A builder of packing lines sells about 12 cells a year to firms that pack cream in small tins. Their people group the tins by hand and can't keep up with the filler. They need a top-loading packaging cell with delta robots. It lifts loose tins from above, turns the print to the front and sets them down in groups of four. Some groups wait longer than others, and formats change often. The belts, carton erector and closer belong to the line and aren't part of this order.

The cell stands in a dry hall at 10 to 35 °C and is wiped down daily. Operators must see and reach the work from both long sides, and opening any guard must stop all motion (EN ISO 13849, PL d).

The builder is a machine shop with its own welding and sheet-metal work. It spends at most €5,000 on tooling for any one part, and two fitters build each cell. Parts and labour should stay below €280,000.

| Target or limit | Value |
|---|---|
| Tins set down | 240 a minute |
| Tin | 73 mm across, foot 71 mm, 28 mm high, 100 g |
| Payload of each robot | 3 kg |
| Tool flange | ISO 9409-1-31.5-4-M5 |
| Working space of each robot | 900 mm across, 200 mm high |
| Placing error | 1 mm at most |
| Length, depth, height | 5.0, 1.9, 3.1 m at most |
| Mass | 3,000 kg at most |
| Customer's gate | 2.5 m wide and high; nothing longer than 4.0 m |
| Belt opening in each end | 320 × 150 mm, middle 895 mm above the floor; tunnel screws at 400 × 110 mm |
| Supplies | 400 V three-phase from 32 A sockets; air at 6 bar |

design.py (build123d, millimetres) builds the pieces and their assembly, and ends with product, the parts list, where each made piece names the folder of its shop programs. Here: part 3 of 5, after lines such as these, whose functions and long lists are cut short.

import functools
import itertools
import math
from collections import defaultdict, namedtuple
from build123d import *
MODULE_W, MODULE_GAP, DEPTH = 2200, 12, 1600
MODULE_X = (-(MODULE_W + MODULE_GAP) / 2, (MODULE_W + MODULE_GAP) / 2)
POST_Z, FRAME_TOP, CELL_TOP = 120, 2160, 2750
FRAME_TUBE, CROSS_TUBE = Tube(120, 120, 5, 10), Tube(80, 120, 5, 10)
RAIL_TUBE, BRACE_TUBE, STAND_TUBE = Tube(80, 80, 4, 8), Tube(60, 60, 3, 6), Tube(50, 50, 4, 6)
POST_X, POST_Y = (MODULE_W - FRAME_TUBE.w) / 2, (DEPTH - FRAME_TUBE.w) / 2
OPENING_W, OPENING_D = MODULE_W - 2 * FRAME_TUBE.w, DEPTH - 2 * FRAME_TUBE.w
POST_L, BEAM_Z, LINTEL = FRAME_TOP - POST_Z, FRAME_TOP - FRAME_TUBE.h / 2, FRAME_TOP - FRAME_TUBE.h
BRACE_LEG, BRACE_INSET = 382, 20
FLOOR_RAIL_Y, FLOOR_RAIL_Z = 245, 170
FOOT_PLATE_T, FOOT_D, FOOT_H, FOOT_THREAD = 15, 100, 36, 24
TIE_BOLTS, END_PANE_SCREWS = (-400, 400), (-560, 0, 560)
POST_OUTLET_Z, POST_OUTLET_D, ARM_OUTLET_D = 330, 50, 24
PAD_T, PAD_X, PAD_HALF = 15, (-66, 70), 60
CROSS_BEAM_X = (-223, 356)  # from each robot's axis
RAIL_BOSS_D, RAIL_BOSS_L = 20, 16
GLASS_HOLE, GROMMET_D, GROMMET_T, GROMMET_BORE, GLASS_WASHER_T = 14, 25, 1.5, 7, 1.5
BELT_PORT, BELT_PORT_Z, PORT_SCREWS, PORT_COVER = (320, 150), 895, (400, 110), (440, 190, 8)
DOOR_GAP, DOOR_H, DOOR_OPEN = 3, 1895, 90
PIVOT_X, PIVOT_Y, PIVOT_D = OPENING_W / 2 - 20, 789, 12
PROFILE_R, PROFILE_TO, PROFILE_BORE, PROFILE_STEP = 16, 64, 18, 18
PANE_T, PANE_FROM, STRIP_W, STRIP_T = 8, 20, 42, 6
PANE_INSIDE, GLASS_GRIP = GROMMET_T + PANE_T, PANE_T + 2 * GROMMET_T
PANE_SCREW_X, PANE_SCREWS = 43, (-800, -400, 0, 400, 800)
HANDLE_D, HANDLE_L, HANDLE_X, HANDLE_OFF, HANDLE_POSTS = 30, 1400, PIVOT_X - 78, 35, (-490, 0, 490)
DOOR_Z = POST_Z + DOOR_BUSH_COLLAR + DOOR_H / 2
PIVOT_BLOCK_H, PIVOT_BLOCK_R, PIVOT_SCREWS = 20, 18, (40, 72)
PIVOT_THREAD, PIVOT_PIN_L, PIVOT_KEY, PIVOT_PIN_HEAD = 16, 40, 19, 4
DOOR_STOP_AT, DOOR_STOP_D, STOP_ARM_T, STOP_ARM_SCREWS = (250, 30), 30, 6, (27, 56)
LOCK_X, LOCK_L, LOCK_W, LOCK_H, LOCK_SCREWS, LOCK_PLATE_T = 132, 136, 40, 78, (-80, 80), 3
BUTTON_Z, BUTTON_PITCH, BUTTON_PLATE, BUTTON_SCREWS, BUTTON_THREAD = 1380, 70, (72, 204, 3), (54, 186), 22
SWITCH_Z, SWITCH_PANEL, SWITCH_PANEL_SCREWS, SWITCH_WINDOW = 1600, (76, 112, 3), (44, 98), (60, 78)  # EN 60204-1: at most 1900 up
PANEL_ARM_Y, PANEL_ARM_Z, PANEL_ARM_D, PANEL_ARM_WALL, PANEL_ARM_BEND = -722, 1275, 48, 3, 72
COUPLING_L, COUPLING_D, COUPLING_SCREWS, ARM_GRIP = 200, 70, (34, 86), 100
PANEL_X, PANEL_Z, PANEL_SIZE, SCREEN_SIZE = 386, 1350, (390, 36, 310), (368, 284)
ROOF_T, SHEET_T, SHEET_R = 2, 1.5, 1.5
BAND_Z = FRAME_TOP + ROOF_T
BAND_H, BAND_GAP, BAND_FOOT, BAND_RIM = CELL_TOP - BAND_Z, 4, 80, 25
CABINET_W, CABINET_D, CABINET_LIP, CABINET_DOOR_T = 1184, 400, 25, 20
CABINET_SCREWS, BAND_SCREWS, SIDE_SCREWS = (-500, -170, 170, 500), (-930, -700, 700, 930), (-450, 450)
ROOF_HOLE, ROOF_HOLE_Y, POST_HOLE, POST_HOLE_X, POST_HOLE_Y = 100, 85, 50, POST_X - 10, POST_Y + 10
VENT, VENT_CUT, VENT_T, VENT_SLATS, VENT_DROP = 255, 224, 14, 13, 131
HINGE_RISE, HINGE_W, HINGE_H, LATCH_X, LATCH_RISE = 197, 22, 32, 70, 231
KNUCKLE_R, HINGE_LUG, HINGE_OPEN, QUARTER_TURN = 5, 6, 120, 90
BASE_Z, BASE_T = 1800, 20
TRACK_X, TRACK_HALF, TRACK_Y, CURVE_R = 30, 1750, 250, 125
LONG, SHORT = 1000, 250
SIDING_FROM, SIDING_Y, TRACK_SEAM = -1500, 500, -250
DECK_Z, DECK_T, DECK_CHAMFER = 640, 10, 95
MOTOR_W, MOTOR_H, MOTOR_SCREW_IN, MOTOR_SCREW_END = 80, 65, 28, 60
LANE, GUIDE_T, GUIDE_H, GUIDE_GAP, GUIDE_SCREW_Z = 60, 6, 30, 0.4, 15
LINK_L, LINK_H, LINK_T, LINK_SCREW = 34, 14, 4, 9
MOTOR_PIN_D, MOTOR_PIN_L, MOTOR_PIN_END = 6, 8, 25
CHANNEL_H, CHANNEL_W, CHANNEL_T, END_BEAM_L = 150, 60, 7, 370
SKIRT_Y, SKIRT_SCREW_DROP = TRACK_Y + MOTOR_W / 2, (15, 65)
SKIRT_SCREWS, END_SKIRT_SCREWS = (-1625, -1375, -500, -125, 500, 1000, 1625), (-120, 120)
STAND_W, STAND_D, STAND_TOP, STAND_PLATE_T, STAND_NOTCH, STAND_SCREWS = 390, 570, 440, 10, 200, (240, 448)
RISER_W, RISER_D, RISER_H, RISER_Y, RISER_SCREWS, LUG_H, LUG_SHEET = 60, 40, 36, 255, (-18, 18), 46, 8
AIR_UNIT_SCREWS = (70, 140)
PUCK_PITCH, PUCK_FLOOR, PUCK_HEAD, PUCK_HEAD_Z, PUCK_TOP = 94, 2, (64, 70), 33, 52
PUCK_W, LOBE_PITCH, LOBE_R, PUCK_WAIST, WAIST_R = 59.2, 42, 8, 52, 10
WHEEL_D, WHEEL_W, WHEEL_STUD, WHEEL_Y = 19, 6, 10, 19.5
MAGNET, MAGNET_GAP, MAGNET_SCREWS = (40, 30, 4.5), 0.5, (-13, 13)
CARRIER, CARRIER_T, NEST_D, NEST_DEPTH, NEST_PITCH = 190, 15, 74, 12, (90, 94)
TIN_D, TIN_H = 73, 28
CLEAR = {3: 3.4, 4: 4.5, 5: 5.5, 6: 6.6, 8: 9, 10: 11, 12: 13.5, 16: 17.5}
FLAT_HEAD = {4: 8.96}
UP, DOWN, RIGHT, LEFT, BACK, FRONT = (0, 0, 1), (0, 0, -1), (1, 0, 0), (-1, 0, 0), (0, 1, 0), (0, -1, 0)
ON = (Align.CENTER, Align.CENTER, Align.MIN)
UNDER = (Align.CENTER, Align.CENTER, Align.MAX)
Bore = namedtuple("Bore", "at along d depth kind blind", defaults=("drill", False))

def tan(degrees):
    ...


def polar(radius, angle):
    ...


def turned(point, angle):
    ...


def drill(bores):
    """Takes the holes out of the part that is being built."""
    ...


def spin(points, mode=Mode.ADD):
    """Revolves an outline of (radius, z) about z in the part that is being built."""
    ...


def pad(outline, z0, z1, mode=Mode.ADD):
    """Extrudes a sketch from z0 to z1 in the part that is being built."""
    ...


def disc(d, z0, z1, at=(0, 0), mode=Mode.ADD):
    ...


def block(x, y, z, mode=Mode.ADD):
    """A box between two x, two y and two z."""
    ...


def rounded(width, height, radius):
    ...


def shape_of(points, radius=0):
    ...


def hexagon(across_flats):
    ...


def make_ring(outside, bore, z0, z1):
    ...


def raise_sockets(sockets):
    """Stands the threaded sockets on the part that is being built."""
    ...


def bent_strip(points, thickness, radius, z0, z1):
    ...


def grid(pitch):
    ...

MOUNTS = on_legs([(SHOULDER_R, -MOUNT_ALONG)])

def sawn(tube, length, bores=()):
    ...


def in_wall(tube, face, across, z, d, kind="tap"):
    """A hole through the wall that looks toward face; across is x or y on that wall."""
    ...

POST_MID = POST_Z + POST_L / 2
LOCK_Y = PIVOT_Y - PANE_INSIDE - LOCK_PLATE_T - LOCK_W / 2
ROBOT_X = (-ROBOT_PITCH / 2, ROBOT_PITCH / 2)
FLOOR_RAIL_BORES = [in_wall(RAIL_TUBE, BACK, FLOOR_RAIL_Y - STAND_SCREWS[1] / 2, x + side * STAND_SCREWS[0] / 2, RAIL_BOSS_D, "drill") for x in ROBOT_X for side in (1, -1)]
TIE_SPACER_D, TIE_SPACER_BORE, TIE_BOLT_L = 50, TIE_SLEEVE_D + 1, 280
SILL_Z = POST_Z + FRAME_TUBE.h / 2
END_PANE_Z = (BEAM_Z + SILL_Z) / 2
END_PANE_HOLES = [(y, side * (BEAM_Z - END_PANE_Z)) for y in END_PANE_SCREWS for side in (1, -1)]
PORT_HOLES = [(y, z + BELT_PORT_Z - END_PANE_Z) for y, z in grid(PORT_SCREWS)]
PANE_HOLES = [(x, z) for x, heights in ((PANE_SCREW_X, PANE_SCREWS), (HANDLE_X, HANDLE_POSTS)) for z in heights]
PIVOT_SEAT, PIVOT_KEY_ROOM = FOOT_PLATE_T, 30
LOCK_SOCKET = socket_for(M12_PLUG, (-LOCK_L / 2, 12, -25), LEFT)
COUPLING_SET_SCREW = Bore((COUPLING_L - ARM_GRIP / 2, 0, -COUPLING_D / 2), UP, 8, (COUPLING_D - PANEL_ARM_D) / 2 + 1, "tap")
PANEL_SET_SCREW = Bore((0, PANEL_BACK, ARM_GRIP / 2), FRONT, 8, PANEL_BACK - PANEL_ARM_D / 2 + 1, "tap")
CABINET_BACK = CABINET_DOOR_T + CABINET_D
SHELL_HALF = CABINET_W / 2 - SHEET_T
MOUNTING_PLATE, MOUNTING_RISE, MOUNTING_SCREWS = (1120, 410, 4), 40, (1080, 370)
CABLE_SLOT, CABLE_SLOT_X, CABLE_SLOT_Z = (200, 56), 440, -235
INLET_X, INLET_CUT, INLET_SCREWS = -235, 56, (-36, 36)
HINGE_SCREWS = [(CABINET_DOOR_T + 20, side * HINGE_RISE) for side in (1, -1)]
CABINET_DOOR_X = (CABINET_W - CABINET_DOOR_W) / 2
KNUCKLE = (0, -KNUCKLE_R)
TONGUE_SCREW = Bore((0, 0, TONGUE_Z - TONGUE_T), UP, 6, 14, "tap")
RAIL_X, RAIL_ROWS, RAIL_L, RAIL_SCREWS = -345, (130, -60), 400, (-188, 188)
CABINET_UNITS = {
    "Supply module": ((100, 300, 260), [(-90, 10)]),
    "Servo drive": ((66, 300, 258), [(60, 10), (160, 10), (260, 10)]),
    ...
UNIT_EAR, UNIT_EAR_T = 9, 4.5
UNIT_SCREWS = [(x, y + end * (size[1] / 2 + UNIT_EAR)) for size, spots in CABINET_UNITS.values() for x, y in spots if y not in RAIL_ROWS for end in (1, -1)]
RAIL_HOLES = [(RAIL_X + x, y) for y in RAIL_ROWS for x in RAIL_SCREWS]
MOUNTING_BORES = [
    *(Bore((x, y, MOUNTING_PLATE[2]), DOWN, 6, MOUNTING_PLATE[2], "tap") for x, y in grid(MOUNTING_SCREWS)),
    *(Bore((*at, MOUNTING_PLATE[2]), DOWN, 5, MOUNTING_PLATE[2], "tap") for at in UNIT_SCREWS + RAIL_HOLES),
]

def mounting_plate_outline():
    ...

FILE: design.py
def make_mounting_plate():
    with BuildPart() as plate:
        pad(mounting_plate_outline(), 0, MOUNTING_PLATE[2])
        drill(MOUNTING_BORES)
    return plate.part


RAIL_W, RAIL_FOOT, RAIL_H, RAIL_T = 35, 27, 7.5, 1  # top-hat rail EN 60715 TH 35-7.5


def make_hat_rail():
    with BuildPart() as rail:
        along = (-RAIL_L / 2, RAIL_L / 2)
        block(along, (-RAIL_FOOT / 2, RAIL_FOOT / 2), (0, RAIL_H))
        block(along, (-RAIL_W / 2, RAIL_W / 2), (RAIL_H - RAIL_T, RAIL_H))
        block(along, (RAIL_T - RAIL_FOOT / 2, RAIL_FOOT / 2 - RAIL_T), (RAIL_T, RAIL_H), Mode.SUBTRACT)
        drill([Bore((x, 0, 0), UP, CLEAR[5], RAIL_T) for x in RAIL_SCREWS])
    return rail.part


def electric_unit(width, height, depth, on_rail=False):
    """A case with two ears or two catches for the rail, cooling slots on top and a row of plugs along the foot of its front."""
    with BuildPart() as unit:
        across = (-width / 2, width / 2)
        block(across, (-height / 2, height / 2), (0, depth))
        if on_rail:
            block(across, (-RAIL_W / 2, RAIL_W / 2), (RAIL_H - RAIL_T, RAIL_H), Mode.SUBTRACT)
            block(across, (0.5 - RAIL_W / 2, RAIL_W / 2 - 0.5), (0, RAIL_H), Mode.SUBTRACT)
            for side in (1, -1):
                block(across, (side * (RAIL_W / 2 + 2), side * (RAIL_W / 2 + 3.5)), (0, 24), Mode.SUBTRACT)
                block(across, (side * (RAIL_W / 2 - 1), side * RAIL_W / 2), (RAIL_H, 24), Mode.SUBTRACT)
        else:
            block((-12, 12), (-height / 2 - 2 * UNIT_EAR, height / 2 + 2 * UNIT_EAR), (0, UNIT_EAR_T))
            drill([Bore((0, end * (height / 2 + UNIT_EAR), 0), UP, CLEAR[5], UNIT_EAR_T) for end in (1, -1)])
        with Locations((0, height / 2, depth / 2)), GridLocations(12, 0, int(width / 12) - 1, 1):
            Box(5, 12, depth * 0.7, mode=Mode.SUBTRACT)
        with Locations((0, 18 - height / 2, depth)), GridLocations(21, 0, int(width / 21), 1):
            Box(17, 28, 14, align=ON)
    return unit.part


def make_supply_module():
    return electric_unit(*CABINET_UNITS["Supply module"][0])


def make_servo_drive():
    return electric_unit(*CABINET_UNITS["Servo drive"][0])


def make_braking_resistor():
    return electric_unit(*CABINET_UNITS["Braking resistor"][0])


def make_controller():
    return electric_unit(*CABINET_UNITS["Controller"][0], on_rail=True)


def make_safety_controller():
    return electric_unit(*CABINET_UNITS["Safety controller"][0], on_rail=True)


def make_power_supply():
    return electric_unit(*CABINET_UNITS["Power supply"][0], on_rail=True)


def make_fuse_block():
    return electric_unit(*CABINET_UNITS["Fuse block"][0], on_rail=True)


def make_control_breaker():
    return electric_unit(*CABINET_UNITS["Control breaker"][0], on_rail=True)


def make_mains_contactor():
    return electric_unit(*CABINET_UNITS["Mains contactor"][0], on_rail=True)


def make_terminal_block():
    return electric_unit(*CABINET_UNITS["Terminal block"][0], on_rail=True)


# Track stands

STAND_Z = FLOOR_RAIL_Z + RAIL_TUBE.h / 2 + STAND_PLATE_T
STAND_UPRIGHT_L, STAND_TIE_L = STAND_TOP - STAND_Z - 2 * STAND_TUBE.h, STAND_D - 2 * STAND_TUBE.w
SERVICE_BAR_BORES = [in_wall(STAND_TUBE, LEFT, 0, x, 6) for x in AIR_UNIT_SCREWS]


def make_stand_bar():
    return sawn(STAND_TUBE, STAND_W)


def make_service_bar():
    return sawn(STAND_TUBE, STAND_W, SERVICE_BAR_BORES)


def make_stand_upright():
    return sawn(STAND_TUBE, STAND_UPRIGHT_L)


def make_stand_tie():
    return sawn(STAND_TUBE, STAND_TIE_L)


def make_stand_plate():
    with BuildPart() as plate:
        with BuildSketch():
            RectangleRounded(STAND_W, STAND_D, 6)
            with GridLocations(0, STAND_D, 1, 2):
                RectangleRounded(STAND_NOTCH, 2 * RAIL_TUBE.w + 10, 8, mode=Mode.SUBTRACT)
            with GridLocations(*STAND_SCREWS, 2, 2):
                Circle(CLEAR[10] / 2, mode=Mode.SUBTRACT)
        extrude(amount=STAND_PLATE_T)
    return plate.part


BEAM_UNDER = DECK_Z - CHANNEL_H
RISER_SCREW_Z = BEAM_UNDER - RISER_H / 2 - 4
RISER_FACE = 14
RISER_BORES = [Bore((0, 0, 0), DOWN, 10, 22, "tap", True), *(Bore((x, -RISER_FACE, RISER_SCREW_Z - BEAM_UNDER), BACK, 8, 18, "tap", True) for x in RISER_SCREWS)]


def make_riser_lug():
    """Its slots set the track's height."""
    with BuildPart() as lug:
        with BuildSketch():
            Rectangle(RISER_W, LUG_H, align=(Align.CENTER, Align.MIN))
            with Locations([(x, RISER_SCREW_Z - STAND_TOP) for x in RISER_SCREWS]):
                SlotOverall(CLEAR[8] + 8, CLEAR[8], rotation=90, mode=Mode.SUBTRACT)
        extrude(amount=LUG_SHEET)
    return lug.part


def make_riser_block():
    with BuildPart() as riser:
        block((-RISER_W / 2, RISER_W / 2), (-RISER_FACE, RISER_D - RISER_FACE), (-RISER_H, 0))
        drill(RISER_BORES)
    return riser.part


AIR_AXIS, AIR_PORTS_Z, AIR_MODULES = -48, -60, [-105 + 66 * k for k in range(6)]
AIR_INLET, AIR_OUTLET, AIR_VALVE_PLUG = (-156, AIR_AXIS, AIR_PORTS_Z), (272, AIR_AXIS, -75), (178, AIR_AXIS, -200)


def make_air_service_unit():
    """Shut-off valve, regulator with gauge, filters, and the safe dump valve ahead of the four outlets; its origin on the stand's bar."""
    front = AIR_AXIS - 31
    with BuildPart() as unit:
        block((-138, 258), (AIR_AXIS - 24, AIR_AXIS + 24), (-85, -35))
        for x in AIR_MODULES:
            pad(Pos(x, AIR_AXIS) * rounded(62, 62, 6), -95, -25)
        for x in AIR_UNIT_SCREWS:
            block((x - 10, x + 10), (-8, 0), (-90, 14))
            block((x - 10, x + 10), (AIR_AXIS, -8), (-85, -40))
        drill([Bore((x, 0, 0), FRONT, CLEAR[6], 8) for x in AIR_UNIT_SCREWS])
        for k, d, z0, z1 in ((0, 50, -25, 48), (1, 54, -25, 78), (2, 44, -25, 15), (5, 58, -25, 25), (0, 42, -205, -95), (1, 52, -210, -95), (2, 36, -245, -95), (4, 30, -150, -95), (5, 62, -205, -95), (5, 62, -355, -205)):
            disc(d, z0, z1, (AIR_MODULES[k], AIR_AXIS))
        for z in range(-205, -305, -32):  # the silencer's cage
            disc(70, z - 5, z, (AIR_MODULES[5], AIR_AXIS))
        with Locations((AIR_MODULES[5], AIR_AXIS, -305)), PolarLocations(32, 8, 22.5):
            Box(5, 4, 99, align=ON)
        raise_sockets([Bore((AIR_MODULES[1], front, AIR_PORTS_Z - 10), FRONT, 36, 5), Bore(AIR_INLET, RIGHT, 22, 18)])
        block((AIR_MODULES[5] - 16, AIR_MODULES[5] + 16), (front - 2, front), (AIR_PORTS_Z - 16, AIR_PORTS_Z + 16))
        block((258, AIR_OUTLET[0] + 8), (AIR_AXIS - 22, AIR_AXIS + 22), (AIR_OUTLET[2], AIR_PORTS_Z + 10))
        block((AIR_VALVE_PLUG[0] - 16, AIR_MODULES[5]), (AIR_AXIS - 14, AIR_AXIS + 14), (AIR_VALVE_PLUG[2], -160))
    return unit.part


# Track bed: aluminium channels with the web on y = 0 and the flanges toward +y, hanging from z = 0

STAND_X = [module + x - TRACK_X for module in MODULE_X for x in ROBOT_X]
WEB_Y = SKIRT_Y - SHEET_T
END_X = TRACK_HALF + CURVE_R + MOTOR_W / 2
FLANGE_SCREW_Y = WEB_Y - RISER_Y


def beam_bores(skirt_screws, flange_screws, flanges):
    return [
        *(Bore((x, 0, -drop), BACK, 5, CHANNEL_T, "tap") for x in skirt_screws for drop in SKIRT_SCREW_DROP),
        *(Bore((x, FLANGE_SCREW_Y, z), along, CLEAR[10], CHANNEL_T) for x in flange_screws for z, along in ((0, DOWN), (-CHANNEL_H, UP))[:flanges]),
    ]


FRONT_BEAM_BORES = beam_bores(SKIRT_SCREWS, STAND_X, 2)
REAR_BEAM_BORES = beam_bores([-x for x in SKIRT_SCREWS], [-x for x in STAND_X], 2)
END_BEAM_SCREWS = (-60, 60)
END_BEAM_BORES = beam_bores(END_SKIRT_SCREWS, END_BEAM_SCREWS, 1)


def channel(length, bores):
    with BuildPart() as beam:
        block((-length / 2, length / 2), (0, CHANNEL_W), (-CHANNEL_H, 0))
        block((-length / 2, length / 2), (CHANNEL_T, CHANNEL_W), (CHANNEL_T - CHANNEL_H, -CHANNEL_T), Mode.SUBTRACT)
        drill(bores)
    return beam.part


def make_front_track_beam():
    return channel(2 * TRACK_HALF, FRONT_BEAM_BORES)


def make_rear_track_beam():
    return channel(2 * TRACK_HALF, REAR_BEAM_BORES)


def make_end_beam():
    return channel(END_BEAM_L, END_BEAM_BORES)


# The motors of the track: piece, place and turn. A straight has the oval's inside on its +y.
CURVE_Y, SIDING_TO = TRACK_Y - CURVE_R, SIDING_FROM + LONG
TRACK_PLAN = [
    ("Left switch", (SIDING_FROM - SHORT / 2, TRACK_Y), 0),
    ("Right switch", (SIDING_TO + SHORT / 2, TRACK_Y), 0),
    *(("Short motor", (x + SHORT / 2, -TRACK_Y), 0) for x in (-TRACK_HALF, SHORT - TRACK_HALF)),
    *(("Long motor", (TRACK_SEAM + (k - 0.5) * LONG, -TRACK_Y), 0) for k in range(3)),
    *(("Long motor", (x + LONG / 2, TRACK_Y), 180) for x in (SIDING_FROM, TRACK_SEAM, TRACK_SEAM + LONG)),
    *(("Short motor", (side * (TRACK_HALF + CURVE_R), 0), side * 90) for side in (1, -1)),
    *(("Curve motor", (a * TRACK_HALF, b * CURVE_Y), turn) for a, b, turn in ((1, -1, 0), (1, 1, 90), (-1, 1, 180), (-1, -1, 270))),
    ("Long motor", (SIDING_FROM + LONG / 2, SIDING_Y), 180),
    ("Curve motor", (SIDING_FROM, SIDING_Y - CURVE_R), 180),
    ("Curve motor", (SIDING_TO, SIDING_Y - CURVE_R), 90),
]
CURVE_POSTS = (-72, -18)
MOTOR_FEET = {
    "Long motor": [(side * (LONG / 2 - MOTOR_SCREW_END), MOTOR_SCREW_IN) for side in (1, -1)],
    "Short motor": [(side * (SHORT / 2 - MOTOR_SCREW_END), MOTOR_SCREW_IN) for side in (1, -1)],
    "Curve motor": [polar(CURVE_R - MOTOR_SCREW_IN, angle) for angle in CURVE_POSTS],
    "Left switch": [(0, -MOTOR_SCREW_IN), (0, 100)],
    "Right switch": [(0, -MOTOR_SCREW_IN), (0, 100)],
}
MOTOR_PINS = {
    "Long motor": [(side * (LONG / 2 - MOTOR_PIN_END), MOTOR_SCREW_IN) for side in (1, -1)],
    "Short motor": [(side * (SHORT / 2 - MOTOR_PIN_END), MOTOR_SCREW_IN) for side in (1, -1)],
    "Curve motor": [polar(CURVE_R - MOTOR_SCREW_IN, angle) for angle in (-84, -6)],
    **dict.fromkeys(("Left switch", "Right switch"), [(side * (SHORT / 2 - MOTOR_PIN_END), -MOTOR_SCREW_IN) for side in (1, -1)]),
}
# Links line the guides up: on both sides where two straights meet, outside where a straight meets a curve
STRAIGHT_SEAMS = [*(((x, -TRACK_Y), 0) for x in (SHORT - TRACK_HALF, TRACK_SEAM - LONG, TRACK_SEAM, TRACK_SEAM + LONG)), ((TRACK_SEAM + LONG, TRACK_Y), 180)]
CURVE_SEAMS = [
    *(((side * TRACK_HALF, -TRACK_Y), 0) for side in (1, -1)),
    *(((a * (TRACK_HALF + CURVE_R), b * CURVE_Y), a * 90) for a in (1, -1) for b in (1, -1)),
    *((at, 180) for at in ((TRACK_HALF, TRACK_Y), (SIDING_FROM, SIDING_Y), (SIDING_TO, SIDING_Y))),
]
MOTOR_BORES = {name: [Bore((*at, -MOTOR_H), UP, 6, 14, "tap") for at in feet] for name, feet in MOTOR_FEET.items()}
GUIDE_POSTS = {LONG: (MOTOR_SCREW_END - LONG / 2, 0, LONG / 2 - MOTOR_SCREW_END), SHORT: (MOTOR_SCREW_END - SHORT / 2, SHORT / 2 - MOTOR_SCREW_END)}
GUIDE_OUT, POST_W, POST_H = LANE / 2 + GUIDE_T, 22, 26
SUPPLY_X, SUPPLY_SIZE = 0, (240, 200, 110)


def deck_bores(left):
    """The holes of the left or the right deck."""
    feet, pins = ([(x + dx, y + dy) for name, (x, y), turn in TRACK_PLAN for dx, dy in (turned(at, turn) for at in spots[name])] for spots in (MOTOR_FEET, MOTOR_PINS))
    taps = [(x, side * RISER_Y) for x in STAND_X for side in (1, -1)] + [(side * (END_X - SHEET_T - FLANGE_SCREW_Y), y) for side in (1, -1) for y in END_BEAM_SCREWS]
    supply = [(SUPPLY_X, end * (SUPPLY_SIZE[1] / 2 + UNIT_EAR)) for end in (1, -1)]
    return [Bore((x, y, DECK_T), DOWN, d, DECK_T, kind) for spots, d, kind in ((feet, CLEAR[6], "drill"), (pins, MOTOR_PIN_D, "ream"), (taps, 10, "tap"), (supply, 5, "tap")) for x, y in spots if (x < TRACK_SEAM) == left]


LEFT_DECK_BORES, RIGHT_DECK_BORES = deck_bores(True), deck_bores(False)


def deck_end(side):
    return [(side * (END_X - DECK_CHAMFER), -SKIRT_Y), (side * END_X, DECK_CHAMFER - SKIRT_Y), (side * END_X, SKIRT_Y - DECK_CHAMFER), (side * (END_X - DECK_CHAMFER), SKIRT_Y)]


def deck_outline(left):
    reach, edge = CURVE_R + MOTOR_W / 2, SIDING_Y + MOTOR_W / 2
    siding = [(SIDING_FROM - reach, SKIRT_Y), (SIDING_FROM - reach, edge - DECK_CHAMFER), (SIDING_FROM - reach + DECK_CHAMFER, edge), (SIDING_TO + reach - DECK_CHAMFER, edge), (SIDING_TO + reach, edge - DECK_CHAMFER), (SIDING_TO + reach, SKIRT_Y)]
    corners = [(TRACK_SEAM, -SKIRT_Y), *deck_end(-1 if left else 1), *(siding if left else []), (TRACK_SEAM, SKIRT_Y)]
    with BuildSketch() as outline:
        add(shape_of(corners[::-1] if left else corners))
        with Locations([(x, 0) for x in ((-1350, -650) if left else (550, 1300))]):
            RectangleRounded(600, 2 * (TRACK_Y - MOTOR_W), 40, mode=Mode.SUBTRACT)
    return outline.sketch


def deck(left):
    with BuildPart() as plate:
        pad(deck_outline(left), 0, DECK_T)
        drill(deck_bores(left))
    return plate.part


def make_left_deck():
    return deck(True)


def make_right_deck():
    return deck(False)


def make_track_supply():
    return electric_unit(*SUPPLY_SIZE)


def skirt(start, end):
    with BuildPart() as sheet:
        with BuildSketch():
            with Locations(((start + end) / 2, -CHANNEL_H / 2)):
                Rectangle(end - start - 1, CHANNEL_H)
            with Locations([(x, -drop) for x in SKIRT_SCREWS if start < x < end for drop in SKIRT_SCREW_DROP]):
                Circle(CLEAR[5] / 2, mode=Mode.SUBTRACT)
        extrude(amount=SHEET_T)
    return sheet.part


def make_short_skirt():
    return skirt(-TRACK_HALF, TRACK_SEAM)


def make_long_skirt():
    return skirt(TRACK_SEAM, TRACK_HALF)


def make_end_skirt():
    x, y = END_X - SHEET_T / 2, SKIRT_Y - SHEET_T / 2
    half = [(TRACK_HALF + 0.5, -y), (x - DECK_CHAMFER, -y), (x, DECK_CHAMFER - y)]
    with BuildPart() as sheet:
        add(bent_strip(half + [(a, -b) for a, b in half[::-1]], SHEET_T, SHEET_R, -CHANNEL_H, 0))
        drill([Bore((END_X, along, -drop), LEFT, CLEAR[5], SHEET_T) for along in END_SKIRT_SCREWS for drop in SKIRT_SCREW_DROP])
    return sheet.part


# Linear motor modules, bought with their coils, sensors and drive; z = 0 on the running face

STATOR_W, STATOR_Z, TOOTH_PITCH, TOOTH_W, SLOT_DEPTH = 32, (-38, -1), 25, 11, 26
WINDING_W, DRIVER_Z = 42, -54


def motor_underside(name):
    """Two tapped holes and two locating pins, on the module that is being built."""
    drill(MOTOR_BORES[name])
    for at in MOTOR_PINS[name]:
        disc(MOTOR_PIN_D, -MOTOR_H - MOTOR_PIN_L, -MOTOR_H, at)

def straight_motor(length, name):
    with BuildPart() as motor:
        block((-length / 2, length / 2), (-MOTOR_W / 2, MOTOR_W / 2), (-MOTOR_H, 0))
        block((3 - length / 2, length / 2 - 3), (-WINDING_W / 2, WINDING_W / 2), (-MOTOR_H, STATOR_Z[1]), Mode.SUBTRACT)
        for x in GUIDE_POSTS[length]:
            for side in (1, -1):
                block((x - POST_W / 2, x + POST_W / 2), (side * GUIDE_OUT, side * MOTOR_W / 2), (0, POST_H))
            drill([Bore((x, -MOTOR_W / 2, GUIDE_SCREW_Z), BACK, CLEAR[4], MOTOR_W)])
        motor_underside(name)
    return motor.part


def straight_stator(length):
    """A stack of toothed laminations."""
    with BuildPart() as stator:
        block((3 - length / 2, length / 2 - 3), (-STATOR_W / 2, STATOR_W / 2), STATOR_Z)
        with Locations((0, 0, STATOR_Z[1])), GridLocations(TOOTH_PITCH, 0, length // TOOTH_PITCH - 1, 1):
            Box(TOOTH_PITCH - TOOTH_W, STATOR_W, SLOT_DEPTH, align=UNDER, mode=Mode.SUBTRACT)
    return stator.part


def straight_winding(length):
    """The coils in the stator's slots, with their end turns along both sides."""
    with BuildPart() as winding:
        block((3 - length / 2, length / 2 - 3), (-WINDING_W / 2, WINDING_W / 2), (STATOR_Z[1] - SLOT_DEPTH, STATOR_Z[1] - 2))
        add(straight_stator(length), mode=Mode.SUBTRACT)
    return winding.part


def track_driver(length):
    """The board with the coils' bridges and the position sensors."""
    with BuildPart() as board:
        block((3 - length / 2, length / 2 - 3), (-WINDING_W / 2, WINDING_W / 2), (DRIVER_Z - 1.6, DRIVER_Z))
        with Locations((0, 0, DRIVER_Z)), GridLocations(2 * TOOTH_PITCH, 0, length // (2 * TOOTH_PITCH), 1):
            Box(22, 16, 5, align=ON)
    return board.part


def make_long_winding():
    return straight_winding(LONG)


def make_short_winding():
    return straight_winding(SHORT)


def make_long_driver():
    return track_driver(LONG)


def make_short_driver():
    return track_driver(SHORT)


def make_long_motor():
    return straight_motor(LONG, "Long motor")


def make_short_motor():
    return straight_motor(SHORT, "Short motor")


def make_long_stator():
    return straight_stator(LONG)


def make_short_stator():
    return straight_stator(SHORT)


def quarter(inner, outer, trim=0):
    """A quarter ring from -y round to +x, shortened by trim degrees at each end."""
    with BuildSketch() as outline:
        with BuildLine():
            for radius in (inner, outer):
                CenterArc((0, 0), radius, trim - 90, 90 - 2 * trim)
            for angle in (trim - 90, -trim):
                Line(polar(inner, angle), polar(outer, angle))
        make_face()
    return outline.sketch


def curve_case():
    outer, corner = CURVE_R + MOTOR_W / 2, CURVE_R + MOTOR_W / 2 - DECK_CHAMFER
    with BuildSketch() as outline:
        Polygon((0, 0), (0, -outer), (corner, -outer), (outer, -corner), (outer, 0), align=None)
        Circle(CURVE_R - MOTOR_W / 2, mode=Mode.SUBTRACT)
    return outline.sketch


def make_curve_motor():
    with BuildPart() as motor:
        for angle in CURVE_POSTS:
            with Locations(Rot(0, 0, angle) * Pos(CURVE_R, 0, 0)):
                Box(MOTOR_W, POST_W, POST_H, align=ON)
            drill([Bore((0, 0, GUIDE_SCREW_Z), (*polar(1, angle), 0), CLEAR[4], 2 * CURVE_R)])
        pad(quarter(CURVE_R - GUIDE_OUT, CURVE_R + GUIDE_OUT), 0, POST_H, Mode.SUBTRACT)
        pad(curve_case(), -MOTOR_H, 0)
        motor_underside("Curve motor")
    return motor.part


def make_left_switch():
    """A straight and a curve in one case, with its guides."""
    branch = Pos(-SHORT / 2, CURVE_R)
    with BuildPart() as switch:
        for half, z0, z1, mode in ((GUIDE_OUT, 0, GUIDE_H, Mode.ADD), (LANE / 2, 0, GUIDE_H, Mode.SUBTRACT), (MOTOR_W / 2, -MOTOR_H, 0, Mode.ADD)):
            block((-SHORT / 2, SHORT / 2), (-half, half), (z0, z1), mode)
            pad(branch * quarter(CURVE_R - half, CURVE_R + half), z0, z1, mode)
        motor_underside("Left switch")
    return switch.part


def make_right_switch():
    with BuildPart() as switch:
        add(mirror(make_left_switch(), Plane.YZ, mode=Mode.PRIVATE))
    return switch.part


GUIDE_BORES_OF = {
    length: [Bore((x, -GUIDE_T / 2, GUIDE_SCREW_Z), BACK, 4, GUIDE_T, "tap") for x in (*posts, LINK_SCREW - length / 2, length / 2 - LINK_SCREW)]
    for length, posts in GUIDE_POSTS.items()
}
OUTER_GUIDE_R, INNER_GUIDE_R, GUIDE_TRIM = CURVE_R + (LANE + GUIDE_T) / 2, CURVE_R - (LANE + GUIDE_T) / 2, 0.25


def curved_guide_bores(radius):
    outside = radius + GUIDE_T / 2
    posts = [Bore((*polar(outside, angle), GUIDE_SCREW_Z), (*polar(-1, angle), 0), 4, GUIDE_T + 0.2, "tap") for angle in CURVE_POSTS]
    links = [Bore((*at, GUIDE_SCREW_Z), along, 4, GUIDE_T + 0.6, "tap") for at, along in (((LINK_SCREW, -outside), BACK), ((outside, -LINK_SCREW), LEFT))]
    return posts + links if radius == OUTER_GUIDE_R else posts


def straight_guide(length):
    with BuildPart() as guide:
        Box(length - GUIDE_GAP, GUIDE_T, GUIDE_H, align=ON)
        drill(GUIDE_BORES_OF[length])
    return guide.part


def curved_guide(radius):
    with BuildPart() as guide:
        pad(quarter(radius - GUIDE_T / 2, radius + GUIDE_T / 2, GUIDE_TRIM), 0, GUIDE_H)
        drill(curved_guide_bores(radius))
    return guide.part


def make_long_guide():
    return straight_guide(LONG)


def make_short_guide():
    return straight_guide(SHORT)


def make_outer_guide():
    return curved_guide(OUTER_GUIDE_R)


def make_inner_guide():
    return curved_guide(INNER_GUIDE_R)


def make_guide_link():
    with BuildPart() as link:
        with BuildSketch():
            RectangleRounded(LINK_L, LINK_H, 2)
            with GridLocations(2 * LINK_SCREW, 0, 2, 1):
                Circle(CLEAR[4] / 2, mode=Mode.SUBTRACT)
        extrude(amount=LINK_T)
    return link.part


# Shuttles

MAGNET_TOP, MAGNET_CORNER, WHEEL_ROOM = MAGNET_GAP + MAGNET[2], 4, (WHEEL_D + 3, WHEEL_D + 2)
PUCK_PIVOT, PUCK_INSERT_L = Bore((0, 0, PUCK_TOP), DOWN, 10, 14, "tap", True), 12
WHEEL_BORES = [Bore((0, side * WHEEL_Y, WHEEL_D / 2), (0, -side, 0), 6, WHEEL_STUD + 2, "tap", True) for side in (1, -1)]
MAGNET_BORES, MAGNET_SCREW_Z = [Bore((x, 0, MAGNET_TOP), UP, 4, 9, "tap", True) for x in MAGNET_SCREWS], MAGNET_GAP + 0.2
PIVOT_SHOULDER, PIVOT_HEAD = 6, 13


def magnet_outline(play=0):
    return rounded(MAGNET[0] + play, MAGNET[1] + play, MAGNET_CORNER)


def wheel_room(side):
    return Pos(0, side * (WHEEL_Y + 10)) * rounded(WHEEL_ROOM[0], 20, 3.2)


def puck_shoe():
    lobes = PUCK_W - 2 * LOBE_R
    with BuildSketch() as outline:
        Rectangle(LOBE_PITCH + 2 * LOBE_R, lobes)
        Rectangle(LOBE_PITCH, PUCK_WAIST)
        with GridLocations(LOBE_PITCH, lobes, 2, 2):
            Circle(LOBE_R)
        fillet([corner for corner in outline.vertices() if abs(corner.X) < LOBE_PITCH / 2], WAIST_R)
    return outline.sketch


def make_puck():
    with BuildPart() as puck:
        pad(puck_shoe(), PUCK_FLOOR, PUCK_HEAD_Z)
        pad(rounded(*PUCK_HEAD, 8), PUCK_HEAD_Z, PUCK_TOP)
        pad(magnet_outline(0.1), PUCK_FLOOR, MAGNET_TOP, Mode.SUBTRACT)
        for side in (1, -1):
            pad(wheel_room(side), PUCK_FLOOR, WHEEL_ROOM[1], Mode.SUBTRACT)
        drill([PUCK_PIVOT, *WHEEL_BORES, *MAGNET_BORES])
    return puck.part


def make_puck_insert():  # the pivot screw's shoulder tightens on it
    return make_ring(PUCK_PIVOT.d, 6, -PUCK_INSERT_L, 0)


def make_magnet_array():
    with BuildPart() as magnets:
        pad(magnet_outline(), MAGNET_GAP, MAGNET_TOP)
        with Locations(*(facing((x, 0, MAGNET_GAP), DOWN) for x in MAGNET_SCREWS)):
            CounterSinkHole(CLEAR[4] / 2, FLAT_HEAD[4] / 2 + MAGNET_SCREW_Z - MAGNET_GAP, MAGNET[2], 90)
    return magnets.part


def make_shuttle_wheel():
    with BuildPart() as wheel:
        disc(6, -WHEEL_STUD, 0)
        disc(10, 0, 0.5)
        disc(WHEEL_D, 0.5, 0.5 + WHEEL_W)
        pad(hexagon(3), 3, 0.5 + WHEEL_W, Mode.SUBTRACT)
    return wheel.part


def make_pivot_screw():
    with BuildPart() as screw:
        spin([(0, -9.5), (3, -9.5), (3, 0), (3.98, 0), (3.98, PIVOT_SHOULDER), (PIVOT_HEAD / 2, PIVOT_SHOULDER), (PIVOT_HEAD / 2, PIVOT_SHOULDER + 5.5), (0, PIVOT_SHOULDER + 5.5)])
        pad(hexagon(4), PIVOT_SHOULDER + 2, PIVOT_SHOULDER + 5.5, Mode.SUBTRACT)
    return screw.part


CARRIER_BORES = [Bore((side * PUCK_PITCH / 2, 0, CARRIER_T), DOWN, 8, CARRIER_T, "ream") for side in (1, -1)]
CARRIER_SEAT = PIVOT_SHOULDER - 0.2  # end float for the swivel


def carrier_outline():
    return rounded(CARRIER, CARRIER, 8)


def make_carrier():
    with BuildPart() as carrier:
        pad(carrier_outline(), 0, CARRIER_T)
        for at in grid(NEST_PITCH):
            disc(NEST_D, CARRIER_T - NEST_DEPTH, CARRIER_T, at, Mode.SUBTRACT)
        for bore in CARRIER_BORES:
            disc(PIVOT_HEAD + 1, CARRIER_SEAT, CARRIER_T, bore.at[:2], Mode.SUBTRACT)
        drill(CARRIER_BORES)
    return carrier.part


def make_cream_tin():
    with BuildPart() as tin:
        r = TIN_D / 2
        spin([(0, 0), (r - 1, 0), (r - 1, 17), (r, 17), (r, TIN_H - 2), (r - 2, TIN_H), (0, TIN_H)])
    return tin.part


# Layout: every copy's place and body, and the joins, joints and steps that belong to it

places, bodies = defaultdict(list), {"frame": []}
joins, joints, stops, loops, couples, springs, drives, tools, cables, vacuum_ways = ([] for _ in range(10))
HERE = Location()
ORANGE, GREEN, YELLOW, GREY_LEAD, BLACK_LEAD, BLUE_LEAD = "#e8862a plastic", "#5a9a50 plastic", "#e6c545 plastic", "grey plastic", "black plastic", "#3060c0 plastic"
EARTH_LEAD = "#9fbf2a plastic"


def put(piece, place, body="frame"):
    places[piece].append(place)
    name = f"{piece}-{len(places[piece])}"
    bodies.setdefault(body, []).append(name)
    return name


def copies(piece, shape):
    return [place * shape for place in places[piece]]


def spot(frame, at=(0, 0, 0)):
    return [round(v, 4) for v in (frame * Pos(*at)).position]


def way(frame, along):
    return [round(v, 6) + 0 for v in (frame * Pos(*along)).position - frame.position]


def facing(at, along, across=None):
    """A place at a point with its z along a direction."""
    return Plane(at, x_dir=across, z_dir=along).location


def step(names, along=UP, travel=200, frame=HERE):
    return {"put": [names] if isinstance(names, str) else list(names), "from": way(frame, along), "travel": travel}


def moves(names, *legs, frame=HERE):
    """A step whose way out from its place is several straight moves."""
    return {"put": [names] if isinstance(names, str) else list(names), "path": [way(frame, leg) for leg in legs]}


def group(name, steps):
    return {"group": name, "steps": steps}


def screws(kind, frame, spots, along=UP, body="frame"):
    """Puts screws with their heads toward along, and gives their step."""
    names = [put(kind, frame * facing(at, along), body) for at in spots]
    return step(names, along, int(kind.rpartition("x")[2]) + 5, frame)


def singly(together):
    """The copies of a step, put one after the other."""
    return [{**together, "put": [name]} for name in together["put"]]


def join(how, one, *others):
    joins.extend([one, other, how] for other in others)


def hinge(name, on, moved, frame, along=UP, **more):
    joints.append({"name": name, "type": "hinge", "on": on, "moves": moved, "at": spot(frame), "axis": way(frame, along), **more})


def cable(d, finish, *corners, bend=0, onto="frame", runs_on_it=0):
    """A cable in straight runs from corner to corner, bent to four diameters or to bend; its last runs may lie on a door."""
    corners = [Vector(corner) for corner in corners]
    runs = [b - a for a, b in zip(corners, corners[1:])]
    ways = [run.normalized() for run in runs]
    cuts = [0, *(max(bend, 4 * d) * tan(max(a.get_angle(b), 20) / 2) for a, b in zip(ways, ways[1:])), 0]
    room = [min(1, run.length / max(a + b, 1e-6)) for run, a, b in zip(runs, cuts, cuts[1:])]
    cuts = [0, *(cut * min(a, b) for cut, a, b in zip(cuts[1:], room, room[1:])), 0]
    through = []
    for k, ahead in enumerate(ways):
        for end, at in enumerate((corners[k] + ahead * cuts[k], corners[k + 1] - ahead * cuts[k + 1])):
            if not through or (at - Vector(through[-1][1])).length > 1:
                through.append([onto if k + end >= len(ways) - runs_on_it else "frame", [round(v, 1) for v in at], [round(v, 3) + 0 for v in ahead]])
    cables.append({"d": d, "finish": finish, "through": through})


def earth_stud(piece, place, body="frame"):
    """Welds an earth stud onto a piece, and gives its step."""
    name = put("Earth stud", place, body)
    join("weld", piece, name)
    return step(name, UP, 20, place)


def pressed_in(kind, piece, place, travel, body="frame"):
    """Presses a plug, grommet or cable entry into a piece, and gives its step."""
    name = put(kind, place, body)
    join("press", piece, name)
    return step(name, UP, travel, place)


def lying(at, along):
    """The place of a tube that lies along a direction with its +y up."""
    return facing(at, along, Vector(UP).cross(Vector(along)))


FRAME_STUD = facing((ROBOT_X[0] + CROSS_BEAM_X[0] + CROSS_TUBE.w / 2, -ROOF_HOLE_Y, BEAM_Z - 30), RIGHT)


def lay_frame(n, module):
    """The welded frame of one module, on its feet. Gives its steps and the posts by corner."""
    corners = [(a, b) for a in (-1, 1) for b in (-1, 1)]
    kinds = {(-1, -1): "Button post", (-1, 1): "Cable post", (1, -1): "Switch post", (1, 1): "Button post" if n == len(MODULE_X) else "Post"}
    post = {(a, b): put(kinds.get((a, b), "Post"), module * Pos(a * POST_X, b * POST_Y, POST_MID) * Rot(0, 0, 90 + 90 * a)) for a, b in corners}
    sill, head = ({a: put("Side beam", module * lying((a * POST_X, 0, z), (0, -a, 0))) for a in (-1, 1)} for z in (SILL_Z, BEAM_Z))
    beam = {b: put("Door beam", module * lying((0, b * POST_Y, BEAM_Z), (-b, 0, 0))) for b in (-1, 1)}
    rail_places = [module * lying((0, b * FLOOR_RAIL_Y, FLOOR_RAIL_Z), (-b, 0, 0)) for b in (-1, 1)]
    rails = [put("Floor rail", place) for place in rail_places]
    cross = {(x, k): put("Cross beam", module * lying((x + offset, 0, BEAM_Z), BACK)) for x in ROBOT_X for k, offset in enumerate(CROSS_BEAM_X)}
    braces, plates, feet, hangers, pads, bosses = [], [], [], [], [], []
    for a, b in corners:
        join("weld", post[a, b], sill[a], head[a], beam[b])
        inward = POST_Y - BRACE_INSET
        for outward, corner, lintel in (((a, 0, 0), (a * OPENING_W / 2, b * inward), beam[b]), ((0, b, 0), (a * POST_X, b * OPENING_D / 2), head[a])):
            middle = Vector(*corner, LINTEL) - (Vector(outward) + Vector(UP)) * BRACE_LEG / 2
            braces.append(put("Corner brace", module * facing(middle, Vector(UP) - Vector(outward), Vector(UP) + Vector(outward))))
            join("weld", braces[-1], post[a, b], lintel)
        plates.append(put("Foot plate", module * facing((a * POST_X, b * POST_Y, POST_Z - FOOT_PLATE_T / 2), (0, 0, a * b), (-a, 0, 0))))
        join("weld", post[a, b], plates[-1])
        feet.append(put("Levelling foot", module * Pos(a * POST_X, b * POST_Y, 0)))
    grommet = put("Post grommet", module * facing((-OPENING_W / 2, POST_Y, POST_OUTLET_Z), RIGHT))
    join("press", post[-1, 1], grommet)
    for rail, place in zip(rails, rail_places):
        own = [put("Rail boss", place * facing(bore.at, BACK) * Pos(0, 0, -RAIL_BOSS_L / 2)) for bore in FLOOR_RAIL_BORES]
        join("weld", rail, *sill.values(), *own)
        bosses += own
    for (x, k), member in cross.items():
        join("weld", member, *beam.values())
        for mount in (at for at in MOUNTS if (at[0] > 0) == k):
            pads.append(put("Hanger pad", module * Pos(x + mount[0], mount[1], BASE_Z + BASE_T)))
            hangers.append(put("Hanger", module * Pos(x + mount[0], mount[1], BASE_Z + BASE_T + PAD_T)))
            join("weld", hangers[-1], member, pads[-1])
    steps = [
        step(post[-1, -1]),
        step([sill[-1], head[-1]], BACK, 50),
        step(post[-1, 1], BACK, 50),
        step([*beam.values(), *rails], RIGHT, 50),
        step(cross.values(), UP, 150),
        step([post[1, -1], post[1, 1]], RIGHT, 50),
        step([sill[1], head[1]], RIGHT, 150),
        step(braces[::2], DOWN, 0.5 * BRACE_LEG),
        step(braces[1::2], DOWN, 0.5 * BRACE_LEG),
        *singly(step(hangers, DOWN, 250)),
        step(pads, DOWN, 50),
        step(plates, DOWN, 50),
        step(bosses, UP, 30),
        earth_stud(cross[ROBOT_X[0], 0], module * FRAME_STUD),
        step(feet, DOWN, 80),
        step(grommet, RIGHT, 20),
    ]
    return [group(f"frame {n}", steps), step(f"@frame {n}", RIGHT, 300)], post


def lay_module_ties():
    """Gives the steps before the second frame is pushed up to the first, and those after."""
    spots = [(y, SILL_Z) for y in TIE_BOLTS]
    grip = MODULE_GAP / 2 + FRAME_TUBE.w
    return [
        step([put("Tie sleeve", facing((0, y, z), RIGHT)) for y, z in spots], RIGHT, grip),
        step([put("Tie spacer", facing((-MODULE_GAP / 2, y, z), RIGHT)) for y, z in spots], RIGHT, grip + MODULE_GAP),
    ], [
        *(moves(put("Tie bolt", facing((grip, y, z), RIGHT)), (TIE_BOLT_L + 5, 0, 0)) for y, z in spots),
        step([put("Tie nut", facing((-grip, y, z), LEFT)) for y, z in spots], LEFT, 35),
    ]


def glazed(name, kind, place, holes, body="frame"):
    """A pane with a grommet in each hole and a gasket on its far end, built aside; holes are the grommets' places."""
    pane = put(kind, place, body)
    grommets, gaskets = ([put(part, hole, body) for hole in holes] for part in ("Glass grommet", "Glass gasket"))
    join("press", pane, *grommets)
    joins.extend([*pair, "press"] for pair in zip(grommets, gaskets))
    return pane, group(name, [step(pane), step(grommets, DOWN, 20, holes[0]), step(gaskets, UP, 10, holes[0])])


def lay_end_pane(side):
    name = f"end pane {1 + (side > 0)}"
    face = facing((side * (MODULE_X[1] + MODULE_W / 2), 0, END_PANE_Z), (side, 0, 0), (0, side, 0))
    _, build = glazed(name, "End pane", face * Pos(0, 0, GROMMET_T), [face * Pos(*at, 0) for at in END_PANE_HOLES + PORT_HOLES])

    def fasten(holes):
        return [step([put("Glass washer", face * Pos(*at, GLASS_GRIP)) for at in holes], UP, 10, face), screws("Button screw M6x20", face, [(*at, GLASS_GRIP + GLASS_WASHER_T) for at in holes])]

    cover = put("Port cover", face * Pos(0, BELT_PORT_Z - END_PANE_Z, -PORT_COVER[2]))
    build["steps"] += [step(cover, DOWN, 20, face), *fasten(PORT_HOLES)]
    return [build, step(f"@{name}", UP, 50, face), *fasten(END_PANE_HOLES)]


def lay_door(n, module, a, b, with_panel):
    """One guard door at the corner a, b of its module, with its pivots, stop and lock."""
    body, top_end = f"door {n}", a * b
    door = module * facing((a * PIVOT_X, b * PIVOT_Y, DOOR_Z), (0, 0, top_end), (-a, 0, 0))
    pivot = module * Pos(a * PIVOT_X, b * PIVOT_Y, 0) * Rot(0, 0, 90 + 90 * b)
    lock_place = module * Pos(a * LOCK_X, b * LOCK_Y, LINTEL)
    profile = put("Door profile", door, body)
    pane, glazing = glazed(f"pane {n}", "Panel door pane" if with_panel else "Door pane", door, [door * facing((x, 0, z), BACK) for x, z in PANE_HOLES], body)
    ends = [door * facing((0, 0, end * DOOR_H / 2), (0, 0, -end)) for end in (1, -1)]
    bushes = [put("Door bush", end, body) for end in ends]
    plate = put("Lock plate", module * facing((a * LOCK_X, b * (PIVOT_Y - PANE_INSIDE), LINTEL - LOCK_H + 26), (0, -b, 0), RIGHT), body)
    block_z = LINTEL - PIVOT_BLOCK_H
    top, lock = put("Pivot block", pivot * Pos(0, 0, block_z)), put("Door lock", lock_place)
    pins = [put("Pivot pin", pivot * facing((0, 0, z), along)) for z, along in ((block_z + PIVOT_SEAT, UP), (POST_Z - FOOT_PLATE_T, DOWN))]
    arm = put("Stop arm", door * Pos(0, 0, top_end * (DOOR_H + STOP_ARM_T) / 2), body)
    stop = put("Door stop", module * facing((a * (PIVOT_X - DOOR_STOP_AT[0]), b * (PIVOT_Y - DOOR_STOP_AT[1]), LINTEL), DOWN))
    join("press", profile, *bushes)
    join("glue", pane, plate)
    hinge(body, "frame", body, pivot * Pos(0, 0, POST_Z + 12), (0, 0, -top_end), range=[0, DOOR_OPEN], holds_by="hand")
    stops.extend([{"joint": body, "at": 0, "between": [plate, lock]}, {"joint": body, "at": DOOR_OPEN, "between": [arm, stop]}])
    half_open = {"at": spot(pivot), "axis": [0, 0, -top_end], "angle": DOOR_OPEN / 2}
    return [
        step(lock, DOWN, 30),
        screws("Screw M5x12", lock_place, [(x, 0, -6) for x in LOCK_SCREWS], DOWN),
        step(put("M12 plug", lock_place * facing(LOCK_SOCKET.at, LOCK_SOCKET.along)), LEFT, 15),
        glazing,
        group(f"pivot {n}", [step(top), step(pins[0], UP, PIVOT_PIN_L + 5)]),
        group(body, [
            step(profile),
            *(step(bush, DOWN, 30, end) for bush, end in zip(bushes, ends)),
            step(f"@pane {n}", BACK, 30, door),
            step(put("Clamp strip", door * Pos(PANE_SCREW_X, GLASS_GRIP + STRIP_T / 2, 0), body), BACK, 30, door),
            screws("Button screw M6x25", door, [(PANE_SCREW_X, GLASS_GRIP + STRIP_T, z) for z in PANE_SCREWS], BACK, body),
            step([put("Handle post", door * facing((HANDLE_X, 0, z), FRONT), body) for z in HANDLE_POSTS], FRONT, 30, door),
            step(put("Handle bar", door * Pos(HANDLE_X, -HANDLE_OFF - HANDLE_D / 2, 0), body), FRONT, 30, door),
            step([put("Glass washer", door * facing((HANDLE_X, GLASS_GRIP, z), BACK), body) for z in HANDLE_POSTS], BACK, 10, door),
            screws("Screw M6x60", door, [(HANDLE_X, GLASS_GRIP + GLASS_WASHER_T, z) for z in HANDLE_POSTS], BACK, body),
            step(plate, BACK, 30, door),
            step(arm, UP, 20),
            screws("Screw M8x20", door, [(x, -PROFILE_R / 2, top_end * (DOOR_H / 2 + STOP_ARM_T)) for x in STOP_ARM_SCREWS], (0, 0, top_end), body),
            step(f"@pivot {n}", UP, 30),
        ]),
        step(f"@{body}", (0, b, 0), 350) | {"turn": half_open},
        *(moves(put("Screw M8x25", pivot * facing((0, y, block_z), DOWN)), (0, 0, -30), (0, 220 - y, 0), frame=pivot) for y in PIVOT_SCREWS),
        step(pins[1], DOWN, 50),
        step(stop, DOWN, 30),
    ]  # fmt: skip


# The button plates: the corner of its module at which each sits, and what stands above its reset button
BUTTON_POINTS = [(MODULE_X[0], -1, "Stop button"), (MODULE_X[1], -1, "Service socket"), (MODULE_X[1], 1, "Stop button")]  # the rear one


def button_face(x, corner):
    return Pos(x, 0, 0) * Rot(0, 0, 90 + 90 * corner) * facing((-POST_X, -DEPTH / 2, BUTTON_Z), FRONT, RIGHT)


def lay_buttons(n, x, corner, upper):
    face, thickness = button_face(x, corner), BUTTON_PLATE[2]
    spots = [(0, side * BUTTON_PITCH / 2) for side in (1, -1)]
    return [
        group(f"buttons {n}", [
            step(put("Button plate", face)),
            step([put(kind, face * Pos(*at, thickness)) for kind, at in zip((upper, "Reset button"), spots)], UP, 60, face),
            step([put("Ring nut", face * facing((*at, 0), DOWN)) for at in spots], DOWN, 60, face),
        ]),
        step(f"@buttons {n}", UP, 60, face),
        screws("Button screw M4x8", face, [(*at, thickness) for at in grid(BUTTON_SCREWS)]),
    ]  # fmt: skip


def switch_face(x):
    return Pos(x, 0, 0) * facing((POST_X, -DEPTH / 2, SWITCH_Z), FRONT, RIGHT)


def lay_switch(n, x):
    """The main switch of one module, in its right front post."""
    face, thickness = switch_face(x), SWITCH_PANEL[2]
    place = face * Pos(0, 0, thickness)
    unit = [put("Switch plate", place), put("Switch handle", place, f"main switch {n}")]
    quarter_turn(f"main switch {n}", "frame", place, *unit)
    return [
        group(f"switch {n}", [
            step(put("Switch panel", face)),
            step(unit, UP, 40, face),
            step(put("Main switch", face), DOWN, 40, face),
        ]),
        step(f"@switch {n}", UP, 90, face),
        screws("Button screw M4x8", face, [(*at, thickness) for at in grid(SWITCH_PANEL_SCREWS)]),
    ]  # fmt: skip


PANEL_ROOT = Pos(MODULE_X[1] - OPENING_W / 2, PANEL_ARM_Y, PANEL_ARM_Z)
PANEL_FOOT = PANEL_ROOT * Pos(PANEL_X, 0, PANEL_Z - PANEL_ARM_Z)


def lay_touch_panel(post):
    tip, panel = PANEL_ARM_D / 2 + 10, [put("Touch panel", PANEL_FOOT), put("Touch screen", PANEL_FOOT)]
    join("glue", *panel)
    return [
        pressed_in("Arm grommet", post, PANEL_ROOT * facing((0, 0, 0), RIGHT), 20),
        step(put("Arm coupling", PANEL_ROOT), RIGHT, 50),
        screws("Screw M6x16", PANEL_ROOT, [(10, y, z) for y, z in grid(COUPLING_SCREWS)], RIGHT),
        step(put("Panel arm", PANEL_ROOT * Pos(COUPLING_L - ARM_GRIP, 0, 0)), RIGHT, ARM_GRIP + 10),
        screws("Set screw M8x10", PANEL_ROOT, [(COUPLING_SET_SCREW.at[0], 0, -tip)], DOWN),
        moves(panel, (0, 0, ARM_GRIP + 5), (0, -200, 0)),
        screws("Set screw M8x10", PANEL_FOOT, [(0, tip, PANEL_SET_SCREW.at[2])], BACK),
    ]


def band_place(x, y, turn=0):
    return Pos(x, y, BAND_Z + BAND_H / 2) * Rot(0, 0, turn)


def band_screws(face, xs):
    return screws("Screw M6x12", face, [(x, FRAME_TUBE.w / 2, SHEET_T - BAND_H / 2) for x in xs])


def mounting_face(x):
    return band_place(x, -DEPTH / 2) * facing((0, CABINET_BACK - SHEET_T, MOUNTING_RISE), FRONT, RIGHT)


def quarter_turn(name, on, place, fixed, turning):
    """The joint of a bought latch or switch, which its own stops limit and its own friction or detent holds."""
    hinge(name, on, name, place, range=[0, QUARTER_TURN], holds_by=[fixed, turning])
    stops.extend({"joint": name, "at": at, "between": [fixed, turning]} for at in (0, QUARTER_TURN))


def lay_latch(name, door, face, end):
    """The upper or the lower latch. Gives the steps on the door, and those of its tongue, which comes in through a vent's opening."""
    place = face * facing((-LATCH_X, 0, end * LATCH_RISE), FRONT, (0, 0, end))
    unit = [put("Latch housing", place, door), put("Latch insert", place, name)]
    quarter_turn(name, door, place, *unit)
    behind = [put("Latch tongue", place, name), put("Button screw M6x12", place * facing(TONGUE_SCREW.at, DOWN), name)]
    legs = (0, 30, 0), (end * CABINET_DOOR_X + LATCH_X, 0, end * (VENT_DROP - LATCH_RISE)), (0, -120, 0)
    return [step(unit, UP, 40, place), step(put("Ring nut", place * facing((0, 0, -SHEET_T), DOWN), door), DOWN, 40, place)], [moves(copy, *legs) for copy in behind]


SHELL_STUD = facing((-100, 300, SHEET_T - BAND_H / 2), UP)


def door_stud(hand):
    return facing((hand * (CABINET_W / 2 - 150), SHEET_T, -VENT_DROP), BACK)


def lay_cabinet_doors(n, face, shell):
    """The left door has the latches and the fan, and holds the right one shut."""
    steps, vents, tongues, unlatched = [], [], [], {f"latch {n}{letter}": QUARTER_TURN for letter in "ab"}
    for hand, side, vent in ((1, "right", "Outlet filter"), (-1, "left", "Filter fan")):
        body, skin = f"{side} cabinet door {n}", face * Pos(hand * CABINET_DOOR_X, 0, 0)
        front = skin * facing((0, 0, 0), FRONT, RIGHT)
        door = put(f"{side.title()} cabinet door", skin, body)
        edges = [face * Pos(hand * CABINET_W / 2, 0, z) * Rot(0, 90 + 90 * hand, 0) for z in (-HINGE_RISE, HINGE_RISE)]
        hinges = [[put("Hinge block", edge), put("Hinge pin", edge, body)] for edge in edges]
        join("weld", door, *(pin for _, pin in hinges))
        after = unlatched | ({f"left cabinet door {n}": HINGE_OPEN} if hand == 1 else {})
        hinge(body, "frame", body, edges[0] * Pos(KNUCKLE), DOWN, range=[0, HINGE_OPEN], holds_by="hand", after=after)
        stops.extend([{"joint": body, "at": 0, "between": [door, shell]}, {"joint": body, "at": HINGE_OPEN, "between": hinges[0]}])
        build = [
            step(door),
            *(step(pair, FRONT, 60) for pair in hinges),
            earth_stud(door, face * door_stud(hand), body),
        ]
        vents.append(put(vent, front * Pos(0, hand * VENT_DROP, 0), body))
        join("snap", vents[-1], door)
        if hand == 1:
            strip = put("Door strip", face * facing((0, CABINET_DOOR_T, 0), BACK, RIGHT), body)
            join("weld", door, strip)
            build.append(step(strip, BACK, 30))
        else:
            for name, end in zip(unlatched, (1, -1)):
                on_door, behind = lay_latch(name, body, face, end)
                build += on_door
                tongues += behind
        steps += [group(body, build), step(f"@{body}", FRONT, 150), screws("Button screw M6x12", face, [(hand * CABINET_W / 2, y, z) for y, z in HINGE_SCREWS], (hand, 0, 0))]
    return [*steps, *tongues, step(vents, FRONT, 100)]


def lay_cabinet(n, x):
    """One roof cabinet with its electrics and doors."""
    face, back = band_place(x, -DEPTH / 2), mounting_face(x)
    shell, inlet = put("Cabinet shell", face), face * facing((INLET_X, CABINET_BACK, CABLE_SLOT_Z), BACK, RIGHT)
    sides = [put("Cabinet side", face * facing((at, 0, 0), RIGHT, BACK)) for at in (-CABINET_W / 2, SHELL_HALF)]
    join("weld", shell, *sides)
    plate = back * Pos(0, 0, MOUNTING_PLATE[2])
    rails = {y: put("Hat rail", plate * Pos(RAIL_X, y, 0)) for y in RAIL_ROWS}
    units = {put(name, plate * Pos(*at)): at[1] for name, (_, spots) in CABINET_UNITS.items() for at in spots}
    joins.extend([unit, rails[y], "snap"] for unit, y in units.items() if y in rails)
    steps = [
        group(f"cabinet {n}", [
            step(shell),
            step(sides[0], LEFT, 30),
            step(sides[1], RIGHT, 30),
            moves(earth_stud(shell, face * SHELL_STUD)["put"], (0, 0, 2 * CABINET_LIP), (0, -CABINET_BACK, 0)),
            *(pressed_in("Cabinet entry", shell, face * facing((side * CABLE_SLOT_X, CABINET_BACK, CABLE_SLOT_Z), BACK, LEFT), 20) for side in (-1, 1)),
            group(f"switchgear {n}", [
                step(put("Mounting plate", back)),
                step(rails.values(), FRONT, 20),
                screws("Button screw M5x6", plate, [(*at, RAIL_T) for at in RAIL_HOLES]),
                step(units, FRONT, 60),
                screws("Screw M5x8", plate, [(*at, UNIT_EAR_T) for at in UNIT_SCREWS]),
            ]),
            moves(f"@switchgear {n}", (0, -40, 0), (0, 0, -MOUNTING_RISE), (0, -420, 0)),
            screws("Button screw M6x8", back, [(*at, -SHEET_T) for at in grid(MOUNTING_SCREWS)], DOWN),
            step(put("Mains inlet", inlet), UP, 50, inlet),
            *singly(screws("Button screw M4x8", inlet, [(at, 0, -SHEET_T) for at in INLET_SCREWS], DOWN)),
        ]),
        step(f"@cabinet {n}", UP, 100),
        *singly(band_screws(face, CABINET_SCREWS) | {"travel": 2 * CABINET_LIP}),
    ]  # fmt: skip
    return steps + lay_cabinet_doors(n, face, shell)
